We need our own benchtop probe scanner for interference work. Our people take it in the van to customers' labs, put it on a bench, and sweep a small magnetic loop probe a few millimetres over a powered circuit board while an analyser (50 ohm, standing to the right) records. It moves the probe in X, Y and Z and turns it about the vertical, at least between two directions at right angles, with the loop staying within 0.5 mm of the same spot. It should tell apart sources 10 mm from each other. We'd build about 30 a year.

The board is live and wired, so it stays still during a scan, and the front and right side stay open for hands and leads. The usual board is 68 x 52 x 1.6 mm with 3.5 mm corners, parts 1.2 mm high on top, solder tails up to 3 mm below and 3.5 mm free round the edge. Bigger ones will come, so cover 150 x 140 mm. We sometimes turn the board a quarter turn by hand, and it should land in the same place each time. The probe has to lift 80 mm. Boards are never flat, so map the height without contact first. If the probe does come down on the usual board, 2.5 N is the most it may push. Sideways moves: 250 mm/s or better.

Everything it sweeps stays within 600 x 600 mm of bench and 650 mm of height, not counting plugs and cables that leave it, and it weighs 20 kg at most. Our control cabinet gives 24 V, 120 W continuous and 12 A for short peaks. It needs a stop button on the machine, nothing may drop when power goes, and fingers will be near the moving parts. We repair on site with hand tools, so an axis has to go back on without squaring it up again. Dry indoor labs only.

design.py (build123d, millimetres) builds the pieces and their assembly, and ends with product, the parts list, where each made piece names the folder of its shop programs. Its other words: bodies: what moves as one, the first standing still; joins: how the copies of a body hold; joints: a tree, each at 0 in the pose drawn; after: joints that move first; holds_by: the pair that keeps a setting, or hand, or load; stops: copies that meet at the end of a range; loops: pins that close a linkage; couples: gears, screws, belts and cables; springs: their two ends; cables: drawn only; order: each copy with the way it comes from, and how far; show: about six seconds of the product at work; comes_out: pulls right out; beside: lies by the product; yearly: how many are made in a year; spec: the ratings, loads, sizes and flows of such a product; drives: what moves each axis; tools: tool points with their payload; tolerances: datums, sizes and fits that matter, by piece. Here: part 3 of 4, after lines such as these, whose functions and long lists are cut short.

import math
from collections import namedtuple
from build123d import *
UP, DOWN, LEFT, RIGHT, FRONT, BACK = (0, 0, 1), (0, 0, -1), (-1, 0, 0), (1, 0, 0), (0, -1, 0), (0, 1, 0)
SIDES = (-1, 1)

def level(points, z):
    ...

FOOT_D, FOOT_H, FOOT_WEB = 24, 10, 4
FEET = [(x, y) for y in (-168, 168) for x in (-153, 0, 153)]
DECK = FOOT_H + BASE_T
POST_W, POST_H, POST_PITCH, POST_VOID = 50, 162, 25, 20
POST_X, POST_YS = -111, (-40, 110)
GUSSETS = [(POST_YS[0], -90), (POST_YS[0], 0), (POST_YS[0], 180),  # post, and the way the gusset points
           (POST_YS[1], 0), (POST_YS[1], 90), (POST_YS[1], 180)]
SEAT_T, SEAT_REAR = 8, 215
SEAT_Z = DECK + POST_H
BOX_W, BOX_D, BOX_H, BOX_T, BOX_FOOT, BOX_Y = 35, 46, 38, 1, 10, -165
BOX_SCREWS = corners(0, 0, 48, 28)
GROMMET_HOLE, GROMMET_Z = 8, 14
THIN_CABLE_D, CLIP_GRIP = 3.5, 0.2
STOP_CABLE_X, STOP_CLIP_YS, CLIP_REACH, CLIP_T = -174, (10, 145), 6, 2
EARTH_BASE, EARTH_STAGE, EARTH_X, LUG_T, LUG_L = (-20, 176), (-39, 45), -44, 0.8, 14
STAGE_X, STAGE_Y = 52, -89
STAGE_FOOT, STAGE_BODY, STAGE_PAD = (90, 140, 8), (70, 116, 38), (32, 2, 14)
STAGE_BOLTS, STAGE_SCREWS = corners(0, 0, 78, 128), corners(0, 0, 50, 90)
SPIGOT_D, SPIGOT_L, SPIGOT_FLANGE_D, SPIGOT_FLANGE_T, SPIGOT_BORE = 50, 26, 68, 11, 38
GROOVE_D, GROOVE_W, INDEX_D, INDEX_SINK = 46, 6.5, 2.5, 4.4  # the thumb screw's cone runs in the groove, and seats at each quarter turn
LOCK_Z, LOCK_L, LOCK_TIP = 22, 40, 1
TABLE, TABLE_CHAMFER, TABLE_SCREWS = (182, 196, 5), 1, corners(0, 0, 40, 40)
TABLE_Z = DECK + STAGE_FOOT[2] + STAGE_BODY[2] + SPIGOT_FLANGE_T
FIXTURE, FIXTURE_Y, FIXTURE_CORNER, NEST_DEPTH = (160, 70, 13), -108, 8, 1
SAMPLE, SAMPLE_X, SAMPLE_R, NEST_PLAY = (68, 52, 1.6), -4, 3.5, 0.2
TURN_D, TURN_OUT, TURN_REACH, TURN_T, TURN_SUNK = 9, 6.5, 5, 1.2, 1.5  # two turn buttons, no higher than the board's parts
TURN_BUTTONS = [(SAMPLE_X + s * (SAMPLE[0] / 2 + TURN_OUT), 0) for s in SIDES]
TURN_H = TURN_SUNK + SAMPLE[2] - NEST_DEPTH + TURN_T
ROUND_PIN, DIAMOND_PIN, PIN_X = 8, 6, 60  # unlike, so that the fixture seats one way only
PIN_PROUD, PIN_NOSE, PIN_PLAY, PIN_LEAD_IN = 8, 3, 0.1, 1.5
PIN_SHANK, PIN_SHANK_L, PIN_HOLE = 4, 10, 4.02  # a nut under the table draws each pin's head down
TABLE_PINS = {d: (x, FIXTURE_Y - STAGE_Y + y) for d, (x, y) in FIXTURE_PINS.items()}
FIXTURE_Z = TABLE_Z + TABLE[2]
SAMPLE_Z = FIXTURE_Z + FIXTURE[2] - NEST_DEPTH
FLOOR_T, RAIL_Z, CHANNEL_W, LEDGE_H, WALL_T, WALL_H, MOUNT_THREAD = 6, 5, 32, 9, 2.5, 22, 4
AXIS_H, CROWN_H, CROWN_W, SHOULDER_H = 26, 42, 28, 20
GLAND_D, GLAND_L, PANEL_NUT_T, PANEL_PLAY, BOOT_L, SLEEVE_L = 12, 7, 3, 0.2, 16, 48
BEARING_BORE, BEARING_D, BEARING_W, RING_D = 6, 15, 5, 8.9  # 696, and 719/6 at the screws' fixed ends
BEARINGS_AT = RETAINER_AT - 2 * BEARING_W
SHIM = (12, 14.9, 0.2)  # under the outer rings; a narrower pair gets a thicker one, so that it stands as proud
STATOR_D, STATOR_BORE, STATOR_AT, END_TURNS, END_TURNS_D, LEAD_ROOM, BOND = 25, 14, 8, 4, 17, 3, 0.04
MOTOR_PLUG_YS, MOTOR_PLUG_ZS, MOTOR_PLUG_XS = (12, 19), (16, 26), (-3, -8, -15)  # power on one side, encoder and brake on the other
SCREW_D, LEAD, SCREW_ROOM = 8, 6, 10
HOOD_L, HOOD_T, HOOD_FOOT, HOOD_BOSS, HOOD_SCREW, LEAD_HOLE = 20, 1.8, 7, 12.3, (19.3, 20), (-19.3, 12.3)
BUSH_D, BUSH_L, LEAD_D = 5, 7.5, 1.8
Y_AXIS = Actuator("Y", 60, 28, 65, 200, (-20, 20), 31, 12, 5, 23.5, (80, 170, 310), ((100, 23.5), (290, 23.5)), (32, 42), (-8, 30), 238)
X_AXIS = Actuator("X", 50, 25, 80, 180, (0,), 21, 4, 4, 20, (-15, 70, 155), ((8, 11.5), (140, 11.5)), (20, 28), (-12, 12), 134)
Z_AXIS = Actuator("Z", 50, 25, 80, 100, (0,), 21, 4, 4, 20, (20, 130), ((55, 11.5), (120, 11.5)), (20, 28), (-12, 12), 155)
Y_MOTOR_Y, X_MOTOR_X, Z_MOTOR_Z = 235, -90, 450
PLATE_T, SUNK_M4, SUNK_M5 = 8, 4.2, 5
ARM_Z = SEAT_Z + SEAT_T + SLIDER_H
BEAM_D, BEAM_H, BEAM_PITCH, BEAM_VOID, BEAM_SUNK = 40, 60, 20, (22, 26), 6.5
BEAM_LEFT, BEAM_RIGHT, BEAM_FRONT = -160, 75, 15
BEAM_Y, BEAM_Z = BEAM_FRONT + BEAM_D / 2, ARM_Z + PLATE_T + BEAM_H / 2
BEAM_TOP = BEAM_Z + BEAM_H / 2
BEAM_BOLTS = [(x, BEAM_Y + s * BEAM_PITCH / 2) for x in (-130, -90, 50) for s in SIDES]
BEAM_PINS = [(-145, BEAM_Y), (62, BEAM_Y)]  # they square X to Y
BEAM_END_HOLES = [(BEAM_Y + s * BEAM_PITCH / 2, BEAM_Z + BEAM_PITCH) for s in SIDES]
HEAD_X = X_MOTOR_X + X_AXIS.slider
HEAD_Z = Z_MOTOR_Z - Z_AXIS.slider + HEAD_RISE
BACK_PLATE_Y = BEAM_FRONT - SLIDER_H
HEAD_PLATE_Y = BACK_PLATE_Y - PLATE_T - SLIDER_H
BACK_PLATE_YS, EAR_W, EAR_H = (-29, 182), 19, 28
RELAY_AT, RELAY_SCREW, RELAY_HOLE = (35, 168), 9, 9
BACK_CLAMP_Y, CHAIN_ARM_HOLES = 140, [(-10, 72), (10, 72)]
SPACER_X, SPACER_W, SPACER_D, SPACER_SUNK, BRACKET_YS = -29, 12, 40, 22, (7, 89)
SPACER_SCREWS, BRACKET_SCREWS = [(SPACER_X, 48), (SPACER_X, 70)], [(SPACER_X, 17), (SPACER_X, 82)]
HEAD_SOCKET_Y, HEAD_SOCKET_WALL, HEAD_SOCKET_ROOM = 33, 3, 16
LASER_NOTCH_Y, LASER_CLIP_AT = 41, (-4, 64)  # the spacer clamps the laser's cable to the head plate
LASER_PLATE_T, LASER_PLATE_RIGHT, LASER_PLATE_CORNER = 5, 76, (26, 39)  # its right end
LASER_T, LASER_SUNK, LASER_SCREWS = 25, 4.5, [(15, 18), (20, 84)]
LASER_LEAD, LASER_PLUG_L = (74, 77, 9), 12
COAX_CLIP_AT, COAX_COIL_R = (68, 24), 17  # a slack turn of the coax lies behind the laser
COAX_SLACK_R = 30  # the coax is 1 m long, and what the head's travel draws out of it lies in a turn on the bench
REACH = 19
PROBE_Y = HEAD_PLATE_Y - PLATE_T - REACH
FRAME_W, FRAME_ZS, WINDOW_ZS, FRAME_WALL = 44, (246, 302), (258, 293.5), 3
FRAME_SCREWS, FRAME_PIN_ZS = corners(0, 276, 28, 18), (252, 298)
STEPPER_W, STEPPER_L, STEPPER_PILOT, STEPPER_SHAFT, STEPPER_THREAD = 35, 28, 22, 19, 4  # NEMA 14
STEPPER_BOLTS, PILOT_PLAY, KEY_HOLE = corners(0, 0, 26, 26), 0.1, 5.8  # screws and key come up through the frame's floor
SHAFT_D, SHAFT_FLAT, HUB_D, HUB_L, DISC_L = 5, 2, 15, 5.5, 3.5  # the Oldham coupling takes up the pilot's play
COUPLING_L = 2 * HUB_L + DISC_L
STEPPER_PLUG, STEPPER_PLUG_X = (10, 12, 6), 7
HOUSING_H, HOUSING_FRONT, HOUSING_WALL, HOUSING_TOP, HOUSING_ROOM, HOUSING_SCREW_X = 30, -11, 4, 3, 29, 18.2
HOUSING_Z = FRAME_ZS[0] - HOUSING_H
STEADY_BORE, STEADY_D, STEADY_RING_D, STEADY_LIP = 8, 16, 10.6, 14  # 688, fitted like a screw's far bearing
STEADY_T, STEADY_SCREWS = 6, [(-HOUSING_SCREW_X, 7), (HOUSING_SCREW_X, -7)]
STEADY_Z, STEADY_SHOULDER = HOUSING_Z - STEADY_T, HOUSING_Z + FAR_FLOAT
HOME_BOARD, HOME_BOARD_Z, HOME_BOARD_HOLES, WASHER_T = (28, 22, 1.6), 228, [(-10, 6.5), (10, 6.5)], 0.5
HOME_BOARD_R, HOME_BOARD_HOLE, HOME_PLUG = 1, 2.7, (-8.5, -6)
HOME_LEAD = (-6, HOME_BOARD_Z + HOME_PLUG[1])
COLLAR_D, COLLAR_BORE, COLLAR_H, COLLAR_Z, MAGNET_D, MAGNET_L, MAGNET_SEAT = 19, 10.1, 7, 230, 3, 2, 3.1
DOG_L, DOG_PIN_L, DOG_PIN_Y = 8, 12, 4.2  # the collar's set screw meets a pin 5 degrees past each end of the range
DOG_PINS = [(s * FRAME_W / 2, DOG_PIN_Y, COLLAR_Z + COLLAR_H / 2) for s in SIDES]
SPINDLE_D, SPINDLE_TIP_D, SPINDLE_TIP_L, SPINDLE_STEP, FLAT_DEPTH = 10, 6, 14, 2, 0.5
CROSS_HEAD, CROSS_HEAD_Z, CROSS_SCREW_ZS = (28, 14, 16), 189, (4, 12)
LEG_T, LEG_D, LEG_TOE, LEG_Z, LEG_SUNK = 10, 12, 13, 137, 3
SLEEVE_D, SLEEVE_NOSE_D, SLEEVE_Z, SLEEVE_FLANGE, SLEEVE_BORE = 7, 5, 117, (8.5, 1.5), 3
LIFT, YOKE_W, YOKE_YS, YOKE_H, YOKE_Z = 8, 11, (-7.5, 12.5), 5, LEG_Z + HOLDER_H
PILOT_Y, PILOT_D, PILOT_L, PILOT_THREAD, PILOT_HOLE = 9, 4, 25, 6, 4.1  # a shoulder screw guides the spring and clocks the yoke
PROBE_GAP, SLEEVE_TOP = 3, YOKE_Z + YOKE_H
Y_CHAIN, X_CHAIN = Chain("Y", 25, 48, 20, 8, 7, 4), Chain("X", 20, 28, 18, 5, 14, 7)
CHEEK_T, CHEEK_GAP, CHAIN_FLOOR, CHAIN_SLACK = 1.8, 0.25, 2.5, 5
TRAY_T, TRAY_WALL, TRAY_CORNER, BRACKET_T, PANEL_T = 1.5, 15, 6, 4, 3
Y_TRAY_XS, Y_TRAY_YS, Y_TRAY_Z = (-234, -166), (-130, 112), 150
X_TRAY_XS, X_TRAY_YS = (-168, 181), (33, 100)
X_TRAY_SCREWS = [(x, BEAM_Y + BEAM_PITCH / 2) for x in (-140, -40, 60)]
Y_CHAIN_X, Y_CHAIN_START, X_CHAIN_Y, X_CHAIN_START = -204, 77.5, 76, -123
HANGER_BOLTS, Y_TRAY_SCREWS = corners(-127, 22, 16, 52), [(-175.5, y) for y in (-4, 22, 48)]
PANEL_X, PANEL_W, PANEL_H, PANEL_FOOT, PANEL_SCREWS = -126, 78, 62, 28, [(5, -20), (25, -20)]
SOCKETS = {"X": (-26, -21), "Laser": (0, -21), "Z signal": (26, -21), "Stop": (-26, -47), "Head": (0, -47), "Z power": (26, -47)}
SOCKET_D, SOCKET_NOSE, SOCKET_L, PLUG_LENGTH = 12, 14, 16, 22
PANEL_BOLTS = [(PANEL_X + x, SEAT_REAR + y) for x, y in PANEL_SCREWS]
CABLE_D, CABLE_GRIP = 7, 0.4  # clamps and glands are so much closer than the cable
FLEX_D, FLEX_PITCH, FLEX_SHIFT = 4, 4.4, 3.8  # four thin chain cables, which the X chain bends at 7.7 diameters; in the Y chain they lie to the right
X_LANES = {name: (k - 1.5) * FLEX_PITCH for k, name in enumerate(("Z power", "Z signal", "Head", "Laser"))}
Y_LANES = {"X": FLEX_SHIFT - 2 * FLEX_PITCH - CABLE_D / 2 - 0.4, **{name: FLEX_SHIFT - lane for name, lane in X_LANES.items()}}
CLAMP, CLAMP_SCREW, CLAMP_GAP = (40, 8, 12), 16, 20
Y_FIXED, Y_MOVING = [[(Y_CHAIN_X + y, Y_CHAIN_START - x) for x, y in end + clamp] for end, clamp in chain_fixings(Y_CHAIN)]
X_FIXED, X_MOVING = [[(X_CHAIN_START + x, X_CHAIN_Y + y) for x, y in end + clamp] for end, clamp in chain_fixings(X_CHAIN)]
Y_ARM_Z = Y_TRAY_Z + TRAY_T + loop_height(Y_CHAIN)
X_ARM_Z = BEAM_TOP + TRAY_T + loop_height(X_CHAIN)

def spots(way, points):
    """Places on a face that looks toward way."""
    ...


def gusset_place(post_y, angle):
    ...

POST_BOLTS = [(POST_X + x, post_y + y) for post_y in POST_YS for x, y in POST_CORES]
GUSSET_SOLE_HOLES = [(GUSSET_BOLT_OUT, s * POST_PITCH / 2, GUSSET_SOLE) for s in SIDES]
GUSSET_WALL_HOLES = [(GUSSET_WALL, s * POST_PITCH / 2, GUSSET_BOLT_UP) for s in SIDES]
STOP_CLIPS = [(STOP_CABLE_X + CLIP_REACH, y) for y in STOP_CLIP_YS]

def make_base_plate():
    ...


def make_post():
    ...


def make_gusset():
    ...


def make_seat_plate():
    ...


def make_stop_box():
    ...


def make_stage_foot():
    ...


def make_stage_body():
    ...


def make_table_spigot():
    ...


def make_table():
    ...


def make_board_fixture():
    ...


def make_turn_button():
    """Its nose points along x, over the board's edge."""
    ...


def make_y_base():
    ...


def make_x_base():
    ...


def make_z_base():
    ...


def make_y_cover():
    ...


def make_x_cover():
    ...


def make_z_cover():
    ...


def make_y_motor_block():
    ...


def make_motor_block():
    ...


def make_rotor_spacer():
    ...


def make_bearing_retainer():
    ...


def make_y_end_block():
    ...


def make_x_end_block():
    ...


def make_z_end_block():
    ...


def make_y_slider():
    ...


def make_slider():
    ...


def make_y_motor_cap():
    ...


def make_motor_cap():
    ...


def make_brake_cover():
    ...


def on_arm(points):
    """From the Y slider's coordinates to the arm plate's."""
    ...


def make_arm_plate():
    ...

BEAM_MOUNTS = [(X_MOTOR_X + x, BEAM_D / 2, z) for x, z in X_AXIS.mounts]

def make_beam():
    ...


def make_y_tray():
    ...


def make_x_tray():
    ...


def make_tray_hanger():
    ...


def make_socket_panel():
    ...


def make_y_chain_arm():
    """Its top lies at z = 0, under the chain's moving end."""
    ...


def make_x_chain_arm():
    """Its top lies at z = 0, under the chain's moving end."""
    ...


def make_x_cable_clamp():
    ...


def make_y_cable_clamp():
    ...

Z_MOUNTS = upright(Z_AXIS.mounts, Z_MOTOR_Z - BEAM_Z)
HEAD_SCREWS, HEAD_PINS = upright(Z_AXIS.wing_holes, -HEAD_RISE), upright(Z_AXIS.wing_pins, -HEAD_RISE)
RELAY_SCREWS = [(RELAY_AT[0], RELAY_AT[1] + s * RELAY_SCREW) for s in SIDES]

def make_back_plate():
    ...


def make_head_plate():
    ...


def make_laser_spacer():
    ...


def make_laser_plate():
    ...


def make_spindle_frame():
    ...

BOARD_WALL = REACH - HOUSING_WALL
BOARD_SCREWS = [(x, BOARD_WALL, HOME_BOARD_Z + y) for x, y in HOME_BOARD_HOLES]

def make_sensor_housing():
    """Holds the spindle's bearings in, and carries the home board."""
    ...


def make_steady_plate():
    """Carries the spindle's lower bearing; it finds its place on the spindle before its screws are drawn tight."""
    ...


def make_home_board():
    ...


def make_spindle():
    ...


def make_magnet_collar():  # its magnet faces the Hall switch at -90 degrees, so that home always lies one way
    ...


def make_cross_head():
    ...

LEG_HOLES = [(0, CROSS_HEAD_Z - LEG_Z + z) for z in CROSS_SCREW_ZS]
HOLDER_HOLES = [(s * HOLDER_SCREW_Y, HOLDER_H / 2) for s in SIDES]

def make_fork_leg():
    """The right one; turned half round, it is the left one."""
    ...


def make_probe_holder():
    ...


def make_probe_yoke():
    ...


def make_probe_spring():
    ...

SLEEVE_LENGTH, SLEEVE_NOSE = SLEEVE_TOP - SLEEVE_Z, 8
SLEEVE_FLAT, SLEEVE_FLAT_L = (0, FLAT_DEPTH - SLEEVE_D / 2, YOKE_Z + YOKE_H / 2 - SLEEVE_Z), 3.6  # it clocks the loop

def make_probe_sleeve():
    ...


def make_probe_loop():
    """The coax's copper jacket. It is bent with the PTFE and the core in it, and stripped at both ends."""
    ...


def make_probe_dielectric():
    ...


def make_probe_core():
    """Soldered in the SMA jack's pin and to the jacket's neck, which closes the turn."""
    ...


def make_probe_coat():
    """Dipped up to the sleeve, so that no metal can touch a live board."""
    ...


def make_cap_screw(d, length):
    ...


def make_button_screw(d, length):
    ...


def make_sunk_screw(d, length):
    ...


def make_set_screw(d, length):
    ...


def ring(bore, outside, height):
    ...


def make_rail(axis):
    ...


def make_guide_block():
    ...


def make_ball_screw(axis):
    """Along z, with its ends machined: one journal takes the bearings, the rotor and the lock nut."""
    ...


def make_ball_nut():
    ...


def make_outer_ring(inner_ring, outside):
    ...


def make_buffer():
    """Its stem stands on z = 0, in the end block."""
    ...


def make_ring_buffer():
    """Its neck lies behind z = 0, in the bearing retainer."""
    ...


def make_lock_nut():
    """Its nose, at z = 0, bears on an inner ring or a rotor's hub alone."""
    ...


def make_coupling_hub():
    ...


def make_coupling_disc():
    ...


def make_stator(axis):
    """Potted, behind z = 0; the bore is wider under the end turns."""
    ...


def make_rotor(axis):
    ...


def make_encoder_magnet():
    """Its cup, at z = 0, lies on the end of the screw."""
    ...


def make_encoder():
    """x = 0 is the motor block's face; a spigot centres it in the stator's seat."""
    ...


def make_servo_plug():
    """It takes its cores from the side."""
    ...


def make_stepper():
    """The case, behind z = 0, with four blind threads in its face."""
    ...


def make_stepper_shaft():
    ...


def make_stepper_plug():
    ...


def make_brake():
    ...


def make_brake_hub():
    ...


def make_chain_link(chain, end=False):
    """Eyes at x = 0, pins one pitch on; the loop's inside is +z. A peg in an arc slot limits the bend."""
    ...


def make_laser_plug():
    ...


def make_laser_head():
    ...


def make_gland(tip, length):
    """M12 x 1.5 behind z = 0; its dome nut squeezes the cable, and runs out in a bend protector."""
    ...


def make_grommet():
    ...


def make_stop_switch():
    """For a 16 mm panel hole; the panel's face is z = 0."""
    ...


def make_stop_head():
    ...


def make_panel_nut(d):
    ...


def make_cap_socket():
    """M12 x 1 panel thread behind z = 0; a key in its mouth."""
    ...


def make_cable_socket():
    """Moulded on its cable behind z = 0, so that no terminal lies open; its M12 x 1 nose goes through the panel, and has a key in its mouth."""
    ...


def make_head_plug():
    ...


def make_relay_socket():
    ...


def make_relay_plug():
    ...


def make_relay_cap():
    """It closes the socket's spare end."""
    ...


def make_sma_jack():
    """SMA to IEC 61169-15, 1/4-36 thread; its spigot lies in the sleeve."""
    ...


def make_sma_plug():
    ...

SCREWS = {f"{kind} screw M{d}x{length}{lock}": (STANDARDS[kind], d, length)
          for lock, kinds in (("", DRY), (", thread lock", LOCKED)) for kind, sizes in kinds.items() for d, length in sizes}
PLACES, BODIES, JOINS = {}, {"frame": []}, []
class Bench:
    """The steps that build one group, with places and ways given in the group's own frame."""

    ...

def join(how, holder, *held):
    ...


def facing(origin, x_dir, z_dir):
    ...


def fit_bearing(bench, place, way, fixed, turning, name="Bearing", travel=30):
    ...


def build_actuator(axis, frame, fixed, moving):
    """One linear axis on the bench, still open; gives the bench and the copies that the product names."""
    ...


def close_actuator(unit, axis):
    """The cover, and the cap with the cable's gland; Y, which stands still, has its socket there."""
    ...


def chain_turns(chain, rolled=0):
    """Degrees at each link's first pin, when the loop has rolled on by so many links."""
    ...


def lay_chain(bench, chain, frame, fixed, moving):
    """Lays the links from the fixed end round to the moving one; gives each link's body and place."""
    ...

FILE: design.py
def fit_slot_nuts(bench, way, points, along, travel):
    for point in points:
        bench.put("Slot nut", facing(point, along, way), way=along, travel=travel)


def fit_clinch_nuts(bench, tray, points):
    join("press", tray, *bench.put("Clinch nut", *spots(DOWN, points), way=DOWN, travel=5))


def fit_clamp(bench, chain, holes, z, body):
    (x0, y0), (x1, y1) = holes
    bench.put(f"{chain.name} cable clamp", facing(((x0 + x1) / 2, (y0 + y1) / 2, z), (x1 - x0, y1 - y0, 0), UP), travel=20, body=body)
    bench.screw("Cap screw M3x16", UP, level(holes, z + CLAMP[2]), body)


Y_FRAME = facing((POST_X, Y_MOTOR_Y, SEAT_Z + SEAT_T), FRONT, UP)
X_FRAME = facing((X_MOTOR_X, BEAM_FRONT, BEAM_Z), RIGHT, FRONT)
Z_FRAME = facing((HEAD_X, BACK_PLATE_Y - PLATE_T, Z_MOTOR_Z), DOWN, FRONT)
BACK_FRAME = facing((HEAD_X, BACK_PLATE_Y, BEAM_Z), RIGHT, FRONT)
HEAD_FRAME = facing((HEAD_X, HEAD_PLATE_Y, HEAD_Z), RIGHT, FRONT)
PROBE_FRAME = Pos(HEAD_X, PROBE_Y, 0)

# Base, posts and seat
main = Bench("scanner", "frame")
main.put("Base plate", Pos(0, 0, FOOT_H))
main.put("Foot", *[Pos(x, y, 0) for x, y in FEET], way=DOWN, travel=15)
main.screw("Cap screw M4x12", DOWN, level(FEET, FOOT_H - FOOT_WEB))
main.put("Cable clip", *[Pos(x, y, DECK) * Rot(0, 0, 180) for x, y in STOP_CLIPS], travel=10)
main.screw("Button screw M3x6", UP, level(STOP_CLIPS, DECK + CLIP_T))
main.put("Post", *[Pos(POST_X, y, DECK) for y in POST_YS])
main.screw("Cap screw M6x16", DOWN, level(POST_BOLTS, FOOT_H + 6.2))
for spot in (gusset_place(*g) for g in GUSSETS):
    out = tuple((spot * Pos(RIGHT)).position - spot.position)
    fit_slot_nuts(main, out, [(spot * Pos(0, y, z)).position for _, y, z in GUSSET_WALL_HOLES], UP, POST_H)
    main.put("Gusset", spot, travel=POST_H + 5)
    main.screw("Cap screw M5x10", out, [(spot * Pos(hole)).position for hole in GUSSET_WALL_HOLES])
    main.screw("Cap screw M5x16", UP, [(spot * Pos(hole)).position for hole in GUSSET_SOLE_HOLES])
bridge = Bench("seat plate", "frame")  # what hangs under it is screwed on at the bench
bridge.put("Seat plate", Pos(POST_X, 0, SEAT_Z))
bridge.put("Tray hanger", Pos(0, 0, SEAT_Z), way=DOWN, travel=20)
bridge.put("Socket panel", Pos(PANEL_X, SEAT_REAR, SEAT_Z), way=DOWN, travel=20)
bridge.screw("Cap screw M4x10, thread lock", DOWN, level(HANGER_BOLTS, SEAT_Z - BRACKET_T) + level(PANEL_BOLTS, SEAT_Z - PANEL_T))
for use, (x, z) in SOCKETS.items():
    bridge.put(f"{use} socket", *spots(BACK, [(PANEL_X + x, SEAT_REAR - PANEL_T, SEAT_Z + z)]), way=FRONT, travel=20)
bridge.put("Socket nut", *spots(BACK, [(PANEL_X + x, SEAT_REAR, SEAT_Z + z) for x, z in SOCKETS.values()]), way=BACK, travel=20)
main.mount(bridge, UP, 70)
main.screw("Countersunk screw M6x20", UP, level(POST_BOLTS, SEAT_Z + SEAT_T))

# Y actuator and its tray
y_unit, Y_PARTS = build_actuator(Y_AXIS, Y_FRAME, "frame", "arm")
main.mount(y_unit, UP, 30)
y_unit.steps = main.steps
y_unit.screw("Cap screw M4x16", UP, level(Y_AXIS.mounts, LEDGE_H))
close_actuator(y_unit, Y_AXIS)
y_tray, Y_FLOOR = Bench("Y tray", "frame"), Y_TRAY_Z + TRAY_T
fit_clinch_nuts(y_tray, y_tray.put("Y chain tray", Pos(0, 0, Y_TRAY_Z)), level(Y_FIXED, Y_TRAY_Z))
main.mount(y_tray, UP, 100)
main.screw("Button screw M3x6", UP, level(Y_TRAY_SCREWS, Y_FLOOR))

# Stop button
stop = Bench("stop box", "frame", Pos(POST_X, BOX_Y, DECK))
join("snap", stop.put("Stop box", Pos()), stop.put("Grommet", *spots(BACK, [(0, BOX_D / 2, GROMMET_Z)]), way=BACK, travel=10))
STOP_BUTTON = [stop.put("Emergency stop switch", Pos(0, 0, BOX_H), travel=35), stop.also("Emergency stop button", Pos(0, 0, BOX_H), body="stop button")]
stop.put("Stop switch nut", Pos(0, 0, BOX_H - BOX_T - 3), way=DOWN, travel=40)
main.mount(stop, UP, 50)
main.screw("Button screw M3x6", UP, [(POST_X + x, BOX_Y + y, DECK + BOX_T) for x, y in BOX_SCREWS])

# Stage and table, which is turned by hand
stage = Bench("stage", "frame", Pos(STAGE_X, STAGE_Y, DECK))
stage.put("Stage body", Pos(0, 0, STAGE_FOOT[2]))
stage.put("Stage foot", Pos(), way=DOWN)
stage.screw("Countersunk screw M5x16", DOWN, level(STAGE_SCREWS, 0))
main.mount(stage, UP, 50)
main.screw("Cap screw M5x16", UP, [(STAGE_X + x, STAGE_Y + y, DECK + STAGE_FOOT[2]) for x, y in STAGE_BOLTS])
LUGS = [(*EARTH_BASE, DECK), (STAGE_X + EARTH_STAGE[0], STAGE_Y + EARTH_STAGE[1], DECK + STAGE_FOOT[2])]
main.put("Earth lug", *[Pos(at) for at in LUGS], travel=50)
main.screw("Button screw M3x6", UP, [(x, y, z + LUG_T) for x, y, z in LUGS])
table = Bench("table", "table", Pos(STAGE_X, STAGE_Y, TABLE_Z))
TABLE_LOCK = [table.put("Table spigot", Pos(0, 0, -SPIGOT_FLANGE_T))]
table_copy = table.put("Table", Pos())
table.screw("Countersunk screw M4x12", UP, level(TABLE_SCREWS, TABLE[2]))
for piece, pin in (("Round pin", ROUND_PIN), ("Diamond pin", DIAMOND_PIN)):
    table.put(piece, Pos(*TABLE_PINS[pin], TABLE[2]), travel=PIN_SHANK_L + 2)
table.put("Pin nut", *spots(DOWN, level(TABLE_PINS.values(), 0)), way=DOWN, travel=10)
main.mount(table, UP, SPIGOT_L + 5)
LOCK_AT = (STAGE_X, STAGE_Y - (GROOVE_D - INDEX_SINK + LOCK_TIP) / 2 - LOCK_L, DECK + STAGE_FOOT[2] + LOCK_Z)
TABLE_LOCK.insert(0, main.put("Thumb screw", *spots(FRONT, [LOCK_AT]), way=FRONT, travel=LOCK_L + 5, body="table lock"))

# The board is fastened in its fixture, which drops over the table's two pins
load = Bench("fixture", "table", Pos(STAGE_X, FIXTURE_Y, FIXTURE_Z))
fixture_copy = load.put("Board fixture", Pos())
join("rests", fixture_copy, load.put("Board under test", Pos(SAMPLE_X, 0, SAMPLE_Z - FIXTURE_Z), travel=10))
load.put("Turn button", *[facing((*at, FIXTURE[2] - TURN_SUNK), (-s, 0, 0), UP) for s, at in zip(SIDES, TURN_BUTTONS)], travel=10)
load.screw("Countersunk screw M3x10", UP, level(TURN_BUTTONS, FIXTURE[2] - TURN_SUNK + TURN_H))
main.mount(load, UP, PIN_PROUD + 5)
join("rests", table_copy, fixture_copy)

# Arm
arm = Bench("arm", "arm")
arm.put("Beam", Pos(0, BEAM_Y, BEAM_Z))
fit_slot_nuts(arm, DOWN, level(BEAM_BOLTS[::-1], ARM_Z + PLATE_T), LEFT, BEAM_RIGHT - BEAM_LEFT)
fit_slot_nuts(arm, UP, level(X_TRAY_SCREWS[::-1], BEAM_TOP), LEFT, BEAM_RIGHT - BEAM_LEFT)
shoe = Bench("arm plate", "arm")
shoe.dowels(UP, level(BEAM_PINS, ARM_Z + PLATE_T), shoe.put("Arm plate", Pos(0, 0, ARM_Z)))
arm.mount(shoe, DOWN, 20)
arm.screw("Cap screw M5x8, thread lock", DOWN, level(BEAM_BOLTS, ARM_Z + SUNK_M5 + 0.2))
main.mount(arm, UP, 30)
main.screw("Button screw M5x16", UP, level(on_arm(Y_AXIS.wing_holes), ARM_Z + PLATE_T), "arm")
x_unit, X_PARTS = build_actuator(X_AXIS, X_FRAME, "arm", "carriage")
close_actuator(x_unit, X_AXIS)
main.mount(x_unit, FRONT, 60)
main.screw("Cap screw M4x40", BACK, [(x, BEAM_Y + y - BEAM_SUNK, BEAM_Z + z) for x, y, z in BEAM_MOUNTS], "arm")
main.put("Y chain arm", Pos(0, 0, Y_ARM_Z), way=LEFT, body="arm")
main.screw("Cap screw M4x10, thread lock", LEFT, [(BEAM_LEFT - BRACKET_T, y, z) for y, z in BEAM_END_HOLES], "arm")

# Carriage with the Z actuator
back = Bench("carriage", "carriage", BACK_FRAME)
back.steps = main.steps
back.put("Back plate", Pos())
back.screw("Cap screw M4x10, thread lock", UP, level(X_AXIS.wing_holes, PLATE_T - SUNK_M4))

z_unit, Z_PARTS = build_actuator(Z_AXIS, Z_FRAME, "carriage", "head")
close_actuator(z_unit, Z_AXIS)
back.mount(z_unit, UP, 30)
back.screw("Cap screw M4x16", DOWN, level(Z_MOUNTS, 0))
relay_copy = back.put("Relay socket", Pos(*RELAY_AT, PLATE_T))
back.also("Relay plug", Pos(*RELAY_AT, PLATE_T))
back.screw("Cap screw M3x14", DOWN, level(RELAY_SCREWS, 0))
join("press", relay_copy, back.put("Relay cap", Pos(*RELAY_AT, PLATE_T), way=FRONT, travel=10))
back.put("X cable clamp", facing((0, BACK_CLAMP_Y, 0), RIGHT, DOWN), way=DOWN, travel=20)
back.screw("Cap screw M3x16", DOWN, [(s * CLAMP_SCREW, BACK_CLAMP_Y, -CLAMP[2]) for s in SIDES])

# X tray and both chains
x_tray, X_FLOOR = Bench("X tray", "arm"), BEAM_TOP + TRAY_T
fit_clinch_nuts(x_tray, x_tray.put("X chain tray", Pos(0, 0, BEAM_TOP)), level(X_FIXED, BEAM_TOP))
main.mount(x_tray, UP, 30)
main.screw("Button screw M5x6, thread lock", UP, level(X_TRAY_SCREWS, X_FLOOR), "arm")
main.put("X chain arm", Pos(0, 0, X_ARM_Z), way=BACK, travel=130, body="carriage")
back.screw("Cap screw M4x10, thread lock", DOWN, level(CHAIN_ARM_HOLES, -BRACKET_T))
Y_LINKS = lay_chain(main, Y_CHAIN, facing((Y_CHAIN_X, Y_CHAIN_START, Y_FLOOR + Y_CHAIN.height / 2), FRONT, UP), "frame", "arm")
X_LINKS = lay_chain(main, X_CHAIN, Pos(X_CHAIN_START, X_CHAIN_Y, X_FLOOR + X_CHAIN.height / 2), "arm", "carriage")
for chain, holes, z, body in ((Y_CHAIN, Y_FIXED, Y_FLOOR, "frame"), (Y_CHAIN, Y_MOVING, Y_ARM_Z, "arm"), (X_CHAIN, X_FIXED, X_FLOOR, "arm"), (X_CHAIN, X_MOVING, X_ARM_Z, "carriage")):
    main.screw("Countersunk screw M3x6", UP, level(holes[:2], z + CHAIN_FLOOR), body)
    fit_clamp(main, chain, holes[2:], z, body)

# Probe in its holder, and the fork
line = Bench("loop", "tip", PROBE_FRAME * Pos(0, 0, SLEEVE_TOP))  # the coax comes in one piece
jacket_copy, dielectric_copy, core_copy = line.put("Probe loop", Pos()), line.also("Probe dielectric", Pos()), line.also("Probe core", Pos())
join("crimp", jacket_copy, dielectric_copy)
probe = Bench("probe", "tip", PROBE_FRAME)
sleeve_copy = probe.put("Probe sleeve", Pos(0, 0, SLEEVE_Z))
probe.mount(line, DOWN, SLEEVE_LENGTH + 5)
jack_copy = probe.put("SMA jack", Pos(0, 0, SLEEVE_TOP), travel=10)
join("solder", sleeve_copy, jacket_copy, jack_copy)
join("solder", core_copy, jacket_copy, jack_copy)
join("glue", jacket_copy, probe.put("Probe coat", Pos(0, 0, SLEEVE_TOP), in_place="poured"))
holder = Bench("holder", "probe", PROBE_FRAME)
holder_copy = holder.put("Probe holder", Pos(0, 0, LEG_Z))
holder.mount(probe, DOWN, 25)
yoke_copy = holder.put("Probe yoke", Pos(0, 0, YOKE_Z), travel=15, body="tip")
holder.screw("Set screw M3x4, thread lock", FRONT, [(0, SLEEVE_FLAT[1] - 4, YOKE_Z + YOKE_H / 2)], "tip")
holder.put("SMA plug", Pos(0, 0, SLEEVE_TOP + 2.5), travel=10, body="tip")
spring_copy = holder.put("Probe spring", Pos(0, PILOT_Y, YOKE_Z + YOKE_H), travel=25)
holder.put("Shoulder screw", Pos(0, PILOT_Y, YOKE_Z), travel=PILOT_L + PILOT_THREAD + 2)
fork = Bench("fork", "probe", PROBE_FRAME)
fork.put("Cross head", Pos(0, 0, CROSS_HEAD_Z))
LEG_X = (CROSS_HEAD[0] + LEG_T) / 2
for s in SIDES:
    fork.put("Fork leg", facing((s * LEG_X, 0, LEG_Z), (s, 0, 0), UP), way=(s, 0, 0), travel=15)
    fork.screw("Cap screw M3x16, thread lock", (s, 0, 0), [(s * (LEG_X + LEG_T / 2), y, LEG_Z + z) for y, z in LEG_HOLES])
fork.mount(holder, DOWN, 45)
for s in SIDES:
    fork.screw("Cap screw M3x14", (s, 0, 0), [(s * (LEG_X + LEG_T / 2 - LEG_SUNK), y, LEG_Z + z) for y, z in HOLDER_HOLES])

# Probe axis
housing = Bench("sensor housing", "head", PROBE_FRAME)
housing_copy = housing.put("Sensor housing", Pos())
join("press", housing_copy, housing.put("Lead bush", *spots(LEFT, [(-FRAME_W / 2, *HOME_LEAD)]), way=LEFT, travel=10))
housing.put("Board washer", *spots(FRONT, BOARD_SCREWS), way=FRONT, travel=30)
housing.put("Home board", facing((0, BOARD_WALL - WASHER_T, HOME_BOARD_Z), RIGHT, FRONT), way=FRONT, travel=30)
housing.screw("Button screw M2.5x6", FRONT, [(x, y - WASHER_T - HOME_BOARD[2], z) for x, y, z in BOARD_SCREWS])
for s, at in zip(SIDES, DOG_PINS):
    join("press", housing_copy, housing.put("Stop pin", *spots((-s, 0, 0), [at]), way=(s, 0, 0), travel=DOG_PIN_L + 2))
collar = Bench("collar", "probe", PROBE_FRAME)
join("glue", collar.put("Magnet collar", Pos(0, 0, COLLAR_Z)),
     collar.put("Home magnet", *spots(LEFT, [(MAGNET_L - COLLAR_D / 2, 0, COLLAR_Z + COLLAR_H / 2)]), way=LEFT, travel=5))
cartridge = Bench("spindle cartridge", "probe", PROBE_FRAME)  # the steady bearing is pressed on first, while the bare spindle stands on the anvil
spindle_copy = cartridge.put("Spindle", Pos())
join("press", spindle_copy, fit_bearing(cartridge, Pos(0, 0, STEADY_SHOULDER - BEARING_W), DOWN, "head", "probe", "Steady bearing")[1])
cartridge.mount(collar, UP, 55)
cartridge.screw(f"Set screw M3x{DOG_L}, thread lock", FRONT, [(0, FLAT_DEPTH - SPINDLE_D / 2 - DOG_L, COLLAR_Z + COLLAR_H / 2)])
cartridge.mount(housing, UP, 70)
for k in (0, 1):
    fit_bearing(cartridge, Pos(0, 0, FRAME_ZS[0] + k * BEARING_W), UP, "head", "probe", travel=40)
cartridge.put("Lock nut", facing((0, 0, FRAME_ZS[0] + 2 * BEARING_W), FRONT, DOWN))
motor, MOTOR_FACE = Bench("stepper", "head", PROBE_FRAME), facing((0, 0, FRAME_ZS[1]), FRONT, DOWN)
STEPPER = [motor.put("Stepper motor", MOTOR_FACE), motor.also("Stepper shaft", MOTOR_FACE, body="probe")]
motor.also("Stepper plug", Pos(STEPPER_PLUG_X, 0, FRAME_ZS[1] + STEPPER_L))
COUPLING_TOP = MOTOR_FACE * Pos(0, 0, STEPPER_SHAFT - HUB_L)
HUB_SCREWS = [tuple((COUPLING_TOP * Pos(SHAFT_FLAT + 4, 0, z)).position) for z in (HUB_L / 2, COUPLING_L - HUB_L / 2)]
motor.put("Coupling hub", COUPLING_TOP, COUPLING_TOP * Pos(0, 0, COUPLING_L) * Rot(180, 0, 0), way=DOWN, travel=10, body="probe")
motor.also("Coupling disc", COUPLING_TOP * Pos(0, 0, HUB_L), body="probe")
motor.screw("Set screw M3x4, thread lock", FRONT, HUB_SCREWS[:1], "probe")
spindle = Bench("spindle", "head", PROBE_FRAME)
frame_copy = spindle.put("Spindle frame", Pos())
spindle.dowels(BACK, [(0, REACH, z) for z in FRAME_PIN_ZS], frame_copy)
spindle.mount(motor, UP, 35)
spindle.screw("Cap screw M3x12, thread lock", DOWN, level(STEPPER_BOLTS, WINDOW_ZS[1]))
spindle.mount(cartridge, DOWN, 40)
spindle.screw("Cap screw M3x35", DOWN, [(s * HOUSING_SCREW_X, 0, HOUSING_Z) for s in SIDES])
spindle.screw("Set screw M3x4, thread lock", FRONT, HUB_SCREWS[1:], "probe")
spindle.put("Steady plate", Pos(0, 0, STEADY_Z), way=DOWN, travel=30)
spindle.screw("Cap screw M3x12", DOWN, level(STEADY_SCREWS, STEADY_Z))
spindle.mount(fork, DOWN, SPINDLE_TIP_L + 1)
spindle.screw("Set screw M3x4, thread lock", FRONT, [(0, FLAT_DEPTH - SPINDLE_TIP_D / 2 - 4, CROSS_HEAD_Z + CROSS_HEAD[2] / 2)], "probe")

# Head
head, BRACKET_FACE = Bench("head", "head", HEAD_FRAME), PLATE_T + SPACER_D
head.steps = main.steps
head.put("Head plate", Pos())
head.screw("Cap screw M4x10, thread lock", UP, level(HEAD_SCREWS, PLATE_T - SUNK_M4))
head.mount(spindle, UP, 30)
head.screw("Cap screw M4x10, thread lock", UP, [(x, z - HEAD_Z, PLATE_T + FRAME_WALL) for x, z in FRAME_SCREWS])
head.put("Laser cable clip", Pos(*LASER_CLIP_AT, PLATE_T), travel=10)
head.screw("Button screw M3x6", UP, [(*LASER_CLIP_AT, PLATE_T + CLIP_T)])
spacer = Bench("laser spacer", "head", HEAD_FRAME)
HEAD_SOCKET = spots(LEFT, [(SPACER_X - SPACER_W / 2 + HEAD_SOCKET_WALL, HEAD_SOCKET_Y, PLATE_T + SPACER_D / 2)])[0]
spacer.put("Laser spacer", Pos(0, 0, PLATE_T))
spacer.put("Head socket", HEAD_SOCKET, way=RIGHT, travel=30)
spacer.put("Socket nut", HEAD_SOCKET * Pos(0, 0, HEAD_SOCKET_WALL), way=LEFT, travel=20)
head.mount(spacer, UP, 50)
head.screw("Cap screw M4x25", UP, level(SPACER_SCREWS, BRACKET_FACE - SPACER_SUNK))
HEAD_PLUG = HEAD_SOCKET * Pos(0, 0, HEAD_SOCKET_WALL + PANEL_NUT_T)
head.put("Head plug", HEAD_PLUG, way=LEFT, travel=20)
bracket = Bench("laser plate", "head", HEAD_FRAME)
bracket.put("Laser plate", Pos(0, 0, BRACKET_FACE))
bracket.put("Cable clip", facing((*COAX_CLIP_AT, BRACKET_FACE), BACK, DOWN), way=DOWN, travel=10)
bracket.screw("Button screw M3x6", DOWN, [(*COAX_CLIP_AT, BRACKET_FACE - CLIP_T)])
head.mount(bracket, UP, 30)
head.screw("Button screw M5x12", UP, level(BRACKET_SCREWS, BRACKET_FACE + LASER_PLATE_T))
head.put("Laser head", Pos(0, 0, BRACKET_FACE + LASER_PLATE_T))
head.also("Laser plug", Pos(0, 0, BRACKET_FACE + LASER_PLATE_T) * spots(RIGHT, [LASER_LEAD])[0])
head.screw("Cap screw M4x25", UP, level(LASER_SCREWS, BRACKET_FACE + LASER_PLATE_T + LASER_T - LASER_SUNK))


# ---------------------------------------------------------------- cables

def run(body, points, radius):
    """A cable along straight lines through points, with bends of that radius at the corners."""
    points = [Vector(p) for p in points]
    ways = [(b - a).normalized() for a, b in zip(points, points[1:])]
    stations = [(points[0], ways[0])]
    for corner, a, b in zip(points[1:], ways, ways[1:]):
        reach = radius * math.tan(math.radians(a.get_angle(b)) / 2)
        start, end = corner - a * reach, corner + b * reach
        centre = start + (b - a * a.dot(b)).normalized() * radius
        stations += [(start, a), *([(centre + (corner - centre).normalized() * radius, (a + b).normalized())] if a.get_angle(b) > 50 else []), (end, b)]
    stations.append((points[-1], ways[-1]))
    stations = [s for s, after in zip(stations, stations[1:]) if (after[0] - s[0]).length > 1] + stations[-1:]
    return [[body, [round(v, 2) for v in point], [round(v, 3) for v in way]] for point, way in stations]


def through_chain(chain, links, lane, d):
    """From the moving end to the fixed one, so far beside the chain's middle; it lies on the floors of both ends."""
    p, sunk = chain.pitch, CHAIN_FLOOR + d / 2 - chain.height / 2
    stations = []
    for k, (body, place) in reversed(list(enumerate(links))):
        for x, z in ((p / 2, sunk), (2, sunk)) if k == 0 else ((p - 2, -sunk), (p / 2, -sunk)) if k == len(links) - 1 else ((p / 2, 0),):
            spot = place * Pos(x, lane, z)
            stations.append([body, [round(v, 2) for v in spot.position], [round(v, 3) for v in spot.position - (spot * Pos(RIGHT)).position]])
    return stations


def bend_of(d):
    """For a cable that lies still."""
    return 3.05 * d


def inlet(name):
    """The back of the socket of that name."""
    x, z = SOCKETS[name]
    return PANEL_X + x, SEAT_REAR - PANEL_T - SOCKET_L, SEAT_Z + z


def down_y_chain(name, d):
    """From under the clamp on the Y chain arm, and on behind the rear post to its socket."""
    lane, (x, y, z) = Y_LANES[name], inlet(name)
    start, lie, behind = Y_CHAIN_X + lane, Y_FLOOR + d / 2, POST_YS[1] + POST_W / 2 + 18 - 1.15 * lane
    return through_chain(Y_CHAIN, Y_LINKS, lane, d) + run("frame", [(start, Y_FIXED[2][1] - 4, lie), (start, behind, lie), (x, behind, z), (x, y, z)], BEND)


def down_both_chains(name):
    """From under the clamp on the X chain arm."""
    x, y = Y_CHAIN_X + Y_LANES[name], X_CHAIN_Y + X_LANES[name]
    lie, arm_lie, clamp_y = X_FLOOR + FLEX_D / 2, Y_ARM_Z + FLEX_D / 2, Y_MOVING[2][1]
    across = [(X_FIXED[2][0] + 4, y, lie), (X_TRAY_XS[0] - 4, y, lie), (x, y, arm_lie + 16), (x, clamp_y + 14, arm_lie), (x, clamp_y - 4, arm_lie)]
    return through_chain(X_CHAIN, X_LINKS, X_LANES[name], FLEX_D) + run("arm", across, FLEX_BEND) + down_y_chain(name, FLEX_D)


def to_x_chain(name):
    """Down from the clamp on the back plate, and round into the X chain's moving end."""
    lane, lie, clamp_x, top = X_LANES[name], X_ARM_Z + FLEX_D / 2, X_MOVING[2][0], BEAM_Z + BACK_CLAMP_Y
    x, y, wall, turn = HEAD_X - lane, X_CHAIN_Y + lane, BACK_PLATE_Y + FLEX_D / 2, clamp_x - 27 - lane
    return [(x, wall, top + 4), (x, wall, lie + 6), (x, 22 - lane, lie + 6), (turn, 22 - lane, lie + 6), (turn, y, lie), (clamp_x + 4, y, lie)]


def cable(d, finish, stations):
    return {"d": d, "finish": finish, "through": stations}


BEND, FLEX_BEND, LEAD_BEND = bend_of(CABLE_D), 4 * FLEX_D, bend_of(LEAD_D)
PLUG_END, SOCKET_BACK = (head.at((place * Pos(0, 0, z)).position) for place, z in ((HEAD_PLUG, PLUG_LENGTH), (HEAD_SOCKET, -SOCKET_L)))
RELAY = back.at((*RELAY_AT, PLATE_T))


def motor_end(unit, axis):
    """Where the cable's sheath ends, inside the motor cap."""
    return unit.at((axis.tail + GLAND_L, 0, AXIS_H))


def motor_leads(unit, axis):
    """From there the cores turn aside to the two plugs; the stator's own lead ends at the power socket."""
    x, z, r = axis.rear + sum(MOTOR_PLUG_XS[1:]) / 2, sum(MOTOR_PLUG_ZS) / 2, END_TURNS_D / 2 + 1.5
    cores = [[(axis.tail + GLAND_L, s * 1.2, AXIS_H), (x, s * 1.2, AXIS_H), (x, s * MOTOR_PLUG_YS[0], z)] for s in SIDES]
    return [run(unit.body, [unit.at(p) for p in way], LEAD_BEND) for way in (*cores, [(axis.rear + LEAD_ROOM, r, AXIS_H), (axis.rear, r, AXIS_H)])]


def x_motor_cable():
    x, y, z = motor_end(x_unit, X_AXIS)
    lane, lie, clamp_y = Y_CHAIN_X + Y_LANES["X"], Y_ARM_Z + CABLE_D / 2, Y_MOVING[2][1]
    return run("arm", [(x, y, z), (x - 33, y, z), (lane, y + 4, lie - 46), (lane, 84, lie - 46), (lane, 84, lie), (lane, clamp_y - 4, lie)], BEND) + down_y_chain("X", CABLE_D)


def z_motor_lead():
    """Up through the long gland, down behind the actuator and into the back of the relay socket."""
    (x, y, z), (rx, ry, rz) = motor_end(z_unit, Z_AXIS), RELAY
    top = z + SLEEVE_L + 34
    return run("carriage", [(x, y, z), (x, y, top), (x - 12, y + 62, top), (x - 12, y + 62, z + 22), (rx + 22, ry + 46, rz + 34), (rx, ry + 36, rz), (rx, ry, rz)], BEND)


def z_cable(name):
    """From the relay plug, over the back plate and down to its clamp."""
    x, y, z = RELAY[0] - X_LANES[name] - FLEX_PITCH, RELAY[1] - 6, RELAY[2] + EAR_H / 2 + 14
    (cx, cy, cz), *down = to_x_chain(name)
    over = [(x, y, z), (x, y, z + 16), (x, cy + 14, z + 16), (cx, cy + 14, z - 20), (cx, cy, cz + 10)]
    return run("carriage", over + down, bend_of(FLEX_D)) + down_both_chains(name)


def head_loop(name):
    """The head's two cables hang side by side in one loop, which takes up Z."""
    (x, y, z), inside = PLUG_END, X_LANES[name] - X_LANES["Head"]
    (cx, cy, cz), *down = to_x_chain(name)
    crest = (HEAD_X - 30, cy, cz + 25 - inside)
    loop = [["head", [x - 24 + inside, y + 5, z + 28], UP], ["carriage", [x - 8 + 0.8 * inside, y + 44, cz - 5 - 0.6 * inside], [0.45, 0.45, 0.77]], ["carriage", crest, RIGHT]]
    return loop + run("carriage", [(crest[0] + 3, *crest[1:]), (cx, *crest[1:]), *down], FLEX_BEND) + down_both_chains(name)


def laser_cable():
    """Round behind the laser, down through its clip and under the spacer."""
    x, y, z = LASER_LEAD[0] + LASER_PLUG_L, LASER_LEAD[1], BRACKET_FACE + LASER_PLATE_T + LASER_LEAD[2]
    clip, lie = LASER_CLIP_AT[0] + CLIP_REACH, PLATE_T + FLEX_D / 2
    way = [(x, y, z), (x + 17, y, z), (x + 36, 21, 30), (52, 21, 20), (52, 96, 26), (clip, 96, lie + 2), (clip, LASER_NOTCH_Y, lie), (SPACER_X - SPACER_W / 2, LASER_NOTCH_Y, lie)]
    return run("head", [head.at(p) for p in way], FLEX_BEND) + head_loop("Laser")


def stepper_lead():
    sx, sy, sz = SOCKET_BACK
    plug = (HEAD_X + STEPPER_PLUG_X - STEPPER_PLUG[0] / 2, PROBE_Y + 2, FRAME_ZS[1] + STEPPER_L + STEPPER_PLUG[2] / 2)
    return [["head", plug, LEFT], ["head", [sx, sy + 1.8, sz], LEFT]]


def home_lead():
    """Up beside the frame, between the stepper and the spacer, and round to the head's socket."""
    (y, z), left, gap = HOME_LEAD, HEAD_X - FRAME_W / 2 - 8, HEAD_X - STEPPER_W / 2 - 2.8
    sx, sy, sz = SOCKET_BACK
    y += PROBE_Y
    return run("head", [(HEAD_X + HOME_PLUG[0], PROBE_Y + BOARD_WALL - 4, z), (HEAD_X + HOME_PLUG[0], y, z), (left, y, z), (left, y, HEAD_Z - 5), (gap, sy - 13, HEAD_Z + 4),
                        (gap, sy - 13, sz), (sx + 7, sy - 13, sz), (sx + 7, sy - 1.8, sz), (sx, sy - 1.8, sz)], LEAD_BEND)


def brake_lead():
    """Along the ledge, in its clips, to the signal socket on the encoder's flange."""
    (y, z), end, rear = LEAD_HOLE, Z_AXIS.end, Z_AXIS.rear
    socket_ = (1.4 - MOTOR_PLUG_YS[1], sum(MOTOR_PLUG_ZS) / 2)
    way = [(end + 8, -9, AXIS_H - 9.4), (end + 8, y, z), (rear + 24, y, z), (rear + 10, *socket_), (rear, *socket_)]
    return run("carriage", [z_unit.at(p) for p in way], LEAD_BEND)


def stop_cable():
    y, z, lie, (sx, sy, sz) = BOX_Y + 7.3, DECK + GROMMET_Z, DECK + 3, inlet("Stop")
    return run("frame", [(POST_X, y, z), (POST_X, y + 36, z), (STOP_CABLE_X, y + 66, lie), (STOP_CABLE_X, sy - 20, lie), (sx, sy - 20, lie),
                         (sx, sy - 20, sz), (sx, sy, sz)], bend_of(THIN_CABLE_D))


def earth_lead():
    (x0, y0, z0), (x1, y1, z1) = [(x - LUG_L, y, z + 2) for x, y, z in LUGS]
    return run("frame", [(x0, y0, z0), (EARTH_X, y0, z0), (EARTH_X, y1 + 30, z0), (x1 - 20, y1, z1), (x1, y1, z1)], 8)


def coax():
    """It bows out of the fork, clear of the steady plate. The turn behind the laser pays out what the probe's quarter turns ask."""
    (x, y), r, z = (COAX_CLIP_AT[0], COAX_CLIP_AT[1] + CLIP_REACH), COAX_COIL_R, BRACKET_FACE - 3
    middle, plug = x - r - 5, SLEEVE_TOP + 16.5
    bow = [("tip", (0, 0, plug), UP), ("probe", (0, -9, plug + 12), (0, -0.94, 0.34)), ("probe", (1, -26, plug + 24), (0.03, -0.55, 0.83)),
           ("head", (4, -32, 228), (0.12, 0, 0.99)), ("head", (12, -29, 264), (0.3, 0.1, 0.95)), ("head", (33, -21, 298), (0.63, 0.25, 0.73))]
    coil = [((middle + r, y + r, z - 6), BACK), ((middle, y + 2 * r, z - 5), LEFT), ((middle - r, y + r, z - 3), FRONT), ((middle, y, z), RIGHT), ((x + 4, y, z), RIGHT)]
    (px, py, pz), turn, lie = ANALYSER_PLUG, COAX_SLACK_R, THIN_CABLE_D / 2
    cx, cy, over = px - turn, py - 40, lie + THIN_CABLE_D + 1
    slack = [([px, cy, over], BACK), ([cx, cy + turn, over], LEFT), ([cx - turn, cy, lie], FRONT), ([cx, cy - turn, lie], RIGHT), ([px, cy, lie], BACK), ([px, py - 14, pz], BACK)]
    return [*([body, probe.at(point), way] for body, point, way in bow), *(["head", head.at(point), head.way(way)] for point, way in coil),
            ["frame", [264, -70, 262], [0.7, 0, -0.7]], ["frame", [320, -50, 60], DOWN], *(["frame", point, way] for point, way in slack)]


ANALYSER_PLUG = (320, 20, 4)  # the analyser is left out, so its plug lies on the bench
main.put("SMA plug", facing(ANALYSER_PLUG, RIGHT, FRONT), travel=20)


# ---------------------------------------------------------------- motion

def slide(axis, unit, fixed, moving, way, parts):
    """The joint, its screw's joint, their couple and their drive."""
    n, forward = axis.name, Vector(unit.way(RIGHT)).dot(Vector(way))
    toward, away = axis.travel
    at = unit.at((axis.slider, 0, AXIS_H))
    thrust = (0.095 if axis is Y_AXIS else 0.064) * 2 * math.pi * 0.9 / (LEAD / 1000)  # rated torque through the lead, at 90 %; the drives are capped there, for fingers' sake
    return ([{"name": n, "type": "slide", "on": fixed, "moves": moving, "at": at, "axis": way, "range": [-toward, away] if forward > 0 else [-away, toward]},
             {"name": f"{n} screw", "type": "hinge", "on": fixed, "moves": f"{n} screw", "at": unit.at((BEARINGS_AT + BEARING_W, 0, AXIS_H)), "axis": unit.way(RIGHT)}],
            {"follows": f"{n} screw", "drive": n, "ratio": -forward * 360 / LEAD, "between": [parts["screw"], parts["nut"]], "unit": True},
            {"joint": n, "by": [parts["stator"], parts["rotor"]], "rated": int(thrust), "peak": int(thrust), "speed": 50 if axis is Z_AXIS else 300, "brake": axis is Z_AXIS})


SLIDES = [slide(Y_AXIS, y_unit, "frame", "arm", BACK, Y_PARTS), slide(X_AXIS, x_unit, "arm", "carriage", RIGHT, X_PARTS), slide(Z_AXIS, z_unit, "carriage", "head", UP, Z_PARTS)]


def chain_pin(place):
    return {"at": [round(v, 3) for v in place.position], "axis": [round(v, 6) for v in (place * Pos(FRONT)).position - place.position]}


def chain_joints(chain, links):
    joints, most = [], 180 / chain.bend
    for (before, _), (body, place), turn in zip(links, links[1:-1], chain_turns(chain)[1:]):
        play = {"limp": True, "range": [-turn - CHAIN_SLACK, most - turn + CHAIN_SLACK]} if joints else {"range": [0, most]}
        joints.append({"name": body, "type": "hinge", "on": before, "moves": body, **chain_pin(place), **play})
    return joints


def chain_pose(chain, rolled):
    free = (chain.lower + 2, chain.lower + chain.bend + (0 if chain is Y_CHAIN else 2))
    turns = list(zip(chain_turns(chain), chain_turns(chain, rolled)))[:-1]
    return {f"{chain.name} chain {k}": round(now - drawn, 2) for k, (drawn, now) in enumerate(turns) if k and k not in free}


def scan(x, y, z, turn, seconds):
    """A chain's loop rolls on by half of its axis' travel."""
    pose = {"X": x, "Y": y, "Z": z, "probe": turn, **chain_pose(X_CHAIN, x / 2 / X_CHAIN.pitch), **chain_pose(Y_CHAIN, -y / 2 / Y_CHAIN.pitch)}
    return {"move": pose, "seconds": seconds, "steady": True}


def placed(piece, shape):
    return [place * shape for place in PLACES[piece]]


def screws(piece):
    standard, d, length = SCREWS[piece]
    return placed(piece, {"ISO4762": make_cap_screw, "ISO7380": make_button_screw, "ISO10642": make_sunk_screw, "ISO4026": make_set_screw}[standard](d, length))


if __name__ == "__main__":
    assembly = Compound(children=[
        *placed("Base plate", make_base_plate()),  # Base plate
        *placed("Post", make_post()),  # Post
        *placed("Gusset", make_gusset()),  # Gusset
        *placed("Seat plate", make_seat_plate()),  # Seat plate
        *placed("Stop box", make_stop_box()),  # Stop box
        *placed("Stage foot", make_stage_foot()),  # Stage foot
        *placed("Stage body", make_stage_body()),  # Stage body
        *placed("Table spigot", make_table_spigot()),  # Table spigot
        *placed("Table", make_table()),  # Table
        *placed("Board fixture", make_board_fixture()),  # Board fixture
        *placed("Turn button", make_turn_button()),  # Turn button
        *placed("Y actuator base", make_y_base()),  # Y actuator base
        *placed("X actuator base", make_x_base()),  # X actuator base
        *placed("Z actuator base", make_z_base()),  # Z actuator base
        *placed("Y actuator cover", make_y_cover()),  # Y actuator cover
        *placed("X actuator cover", make_x_cover()),  # X actuator cover
        *placed("Z actuator cover", make_z_cover()),  # Z actuator cover
        *placed("Y motor block", make_y_motor_block()),  # Y motor block
        *placed("Motor block", make_motor_block()),  # Motor block
        *placed("Rotor spacer", make_rotor_spacer()),  # Rotor spacer
        *placed("Bearing retainer", make_bearing_retainer()),  # Bearing retainer
        *placed("Y end block", make_y_end_block()),  # Y end block
        *placed("X end block", make_x_end_block()),  # X end block
        *placed("Z end block", make_z_end_block()),  # Z end block
        *placed("Y slider", make_y_slider()),  # Y slider
        *placed("Slider", make_slider()),  # Slider
        *placed("Y motor cap", make_y_motor_cap()),  # Y motor cap
        *placed("Motor cap", make_motor_cap()),  # Motor cap
        *placed("Brake cover", make_brake_cover()),  # Brake cover
        *placed("Arm plate", make_arm_plate()),  # Arm plate
        *placed("Beam", make_beam()),  # Beam
        *placed("Y chain tray", make_y_tray()),  # Y chain tray
        *placed("X chain tray", make_x_tray()),  # X chain tray

        *placed("Tray hanger", make_tray_hanger()),  # Tray hanger
        *placed("Socket panel", make_socket_panel()),  # Socket panel
        *placed("Y chain arm", make_y_chain_arm()),  # Y chain arm
        *placed("X chain arm", make_x_chain_arm()),  # X chain arm
        *placed("Y cable clamp", make_y_cable_clamp()),  # Y cable clamp
        *placed("X cable clamp", make_x_cable_clamp()),  # X cable clamp
        *placed("Back plate", make_back_plate()),  # Back plate
        *placed("Head plate", make_head_plate()),  # Head plate
        *placed("Laser spacer", make_laser_spacer()),  # Laser spacer
        *placed("Laser plate", make_laser_plate()),  # Laser plate
        *placed("Spindle frame", make_spindle_frame()),  # Spindle frame
        *placed("Sensor housing", make_sensor_housing()),  # Sensor housing
        *placed("Steady plate", make_steady_plate()),  # Steady plate
        *placed("Home board", make_home_board()),  # Home board
        *placed("Spindle", make_spindle()),  # Spindle
        *placed("Magnet collar", make_magnet_collar()),  # Magnet collar
        *placed("Cross head", make_cross_head()),  # Cross head
        *placed("Fork leg", make_fork_leg()),  # Fork leg
        *placed("Probe holder", make_probe_holder()),  # Probe holder
        *placed("Probe sleeve", make_probe_sleeve()),  # Probe sleeve
        *placed("Probe yoke", make_probe_yoke()),  # Probe yoke
        *placed("Probe spring", make_probe_spring()),  # Probe spring
        *placed("Probe loop", make_probe_loop()),  # Probe loop
        *placed("Probe dielectric", make_probe_dielectric()),  # Probe dielectric
        *placed("Probe core", make_probe_core()),  # Probe core
        *placed("Probe coat", make_probe_coat()),  # Probe coat
        *placed("Y guide rail", make_rail(Y_AXIS)),  # Y guide rail
        *placed("X guide rail", make_rail(X_AXIS)),  # X guide rail
        *placed("Z guide rail", make_rail(Z_AXIS)),  # Z guide rail
        *placed("Guide block", make_guide_block()),  # Guide block
        *placed("Y ball screw", make_ball_screw(Y_AXIS)),  # Y ball screw
        *placed("X ball screw", make_ball_screw(X_AXIS)),  # X ball screw
        *placed("Z ball screw", make_ball_screw(Z_AXIS)),  # Z ball screw
        *placed("Ball nut", make_ball_nut()),  # Ball nut
        *placed("Bearing outer ring", make_outer_ring(RING_D, BEARING_D)),  # Bearing outer ring
        *placed("Bearing inner ring", ring(BEARING_BORE, RING_D, BEARING_W)),  # Bearing inner ring
        *placed("Thrust bearing outer ring", make_outer_ring(RING_D, BEARING_D)),  # Thrust bearing outer ring
        *placed("Thrust bearing inner ring", ring(BEARING_BORE, RING_D, BEARING_W)),  # Thrust bearing inner ring
        *placed("Bearing shim", ring(*SHIM)),  # Bearing shim
        *placed("Steady bearing outer ring", make_outer_ring(STEADY_RING_D, STEADY_D)),  # Steady bearing outer ring
        *placed("Steady bearing inner ring", ring(STEADY_BORE, STEADY_RING_D, BEARING_W)),  # Steady bearing inner ring
        *placed("Lock nut", make_lock_nut()),  # Lock nut
        *placed("Coupling hub", make_coupling_hub()),  # Coupling hub
        *placed("Coupling disc", make_coupling_disc()),  # Coupling disc
        *placed("Y servo stator", make_stator(Y_AXIS)),  # Y servo stator
        *placed("Y servo rotor", make_rotor(Y_AXIS)),  # Y servo rotor
        *placed("Servo stator", make_stator(X_AXIS)),  # Servo stator
        *placed("Servo rotor", make_rotor(X_AXIS)),  # Servo rotor
        *placed("Encoder", make_encoder()),  # Encoder
        *placed("Encoder magnet", make_encoder_magnet()),  # Encoder magnet
        *placed("Servo plug", make_servo_plug()),  # Servo plug
        *placed("Stepper motor", make_stepper()),  # Stepper motor
        *placed("Stepper shaft", make_stepper_shaft()),  # Stepper shaft
        *placed("Stepper plug", make_stepper_plug()),  # Stepper plug
        *placed("Brake", make_brake()),  # Brake
        *placed("Brake hub", make_brake_hub()),  # Brake hub
        *placed("Buffer", make_buffer()),  # Buffer
        *placed("Ring buffer", make_ring_buffer()),  # Ring buffer
        *placed("Y chain link", make_chain_link(Y_CHAIN)),  # Y chain link
        *placed("Y chain end", make_chain_link(Y_CHAIN, end=True)),  # Y chain end
        *placed("X chain link", make_chain_link(X_CHAIN)),  # X chain link
        *placed("X chain end", make_chain_link(X_CHAIN, end=True)),  # X chain end
        *placed("Laser head", make_laser_head()),  # Laser head
        *placed("Laser plug", make_laser_plug()),  # Laser plug
        *placed("Emergency stop switch", make_stop_switch()),  # Emergency stop switch
        *placed("Emergency stop button", make_stop_head()),  # Emergency stop button
        *placed("Stop switch nut", make_panel_nut(16)),  # Stop switch nut
        *placed("Y socket", make_cap_socket()),  # Y socket
        *placed("X socket", make_cable_socket()),  # X socket
        *placed("Z power socket", make_cable_socket()),  # Z power socket
        *placed("Z signal socket", make_cable_socket()),  # Z signal socket
        *placed("Head socket", make_cable_socket()),  # Head socket
        *placed("Laser socket", make_cable_socket()),  # Laser socket
        *placed("Stop socket", make_cable_socket()),  # Stop socket
        *placed("Socket nut", make_panel_nut(SOCKET_D)),  # Socket nut
        *placed("Head plug", make_head_plug()),  # Head plug
        *placed("Relay socket", make_relay_socket()),  # Relay socket
        *placed("Relay plug", make_relay_plug()),  # Relay plug
        *placed("Relay cap", make_relay_cap()),  # Relay cap
        *placed("SMA jack", make_sma_jack()),  # SMA jack
        *placed("SMA plug", make_sma_plug()),  # SMA plug
        *placed("Cable gland", make_gland(10, BOOT_L)),  # Cable gland
        *placed("Long cable gland", make_gland(14, SLEEVE_L)),  # Long cable gland
        *placed("Gland nut", make_panel_nut(GLAND_D)),  # Gland nut
        *placed("Grommet", make_grommet()),  # Grommet
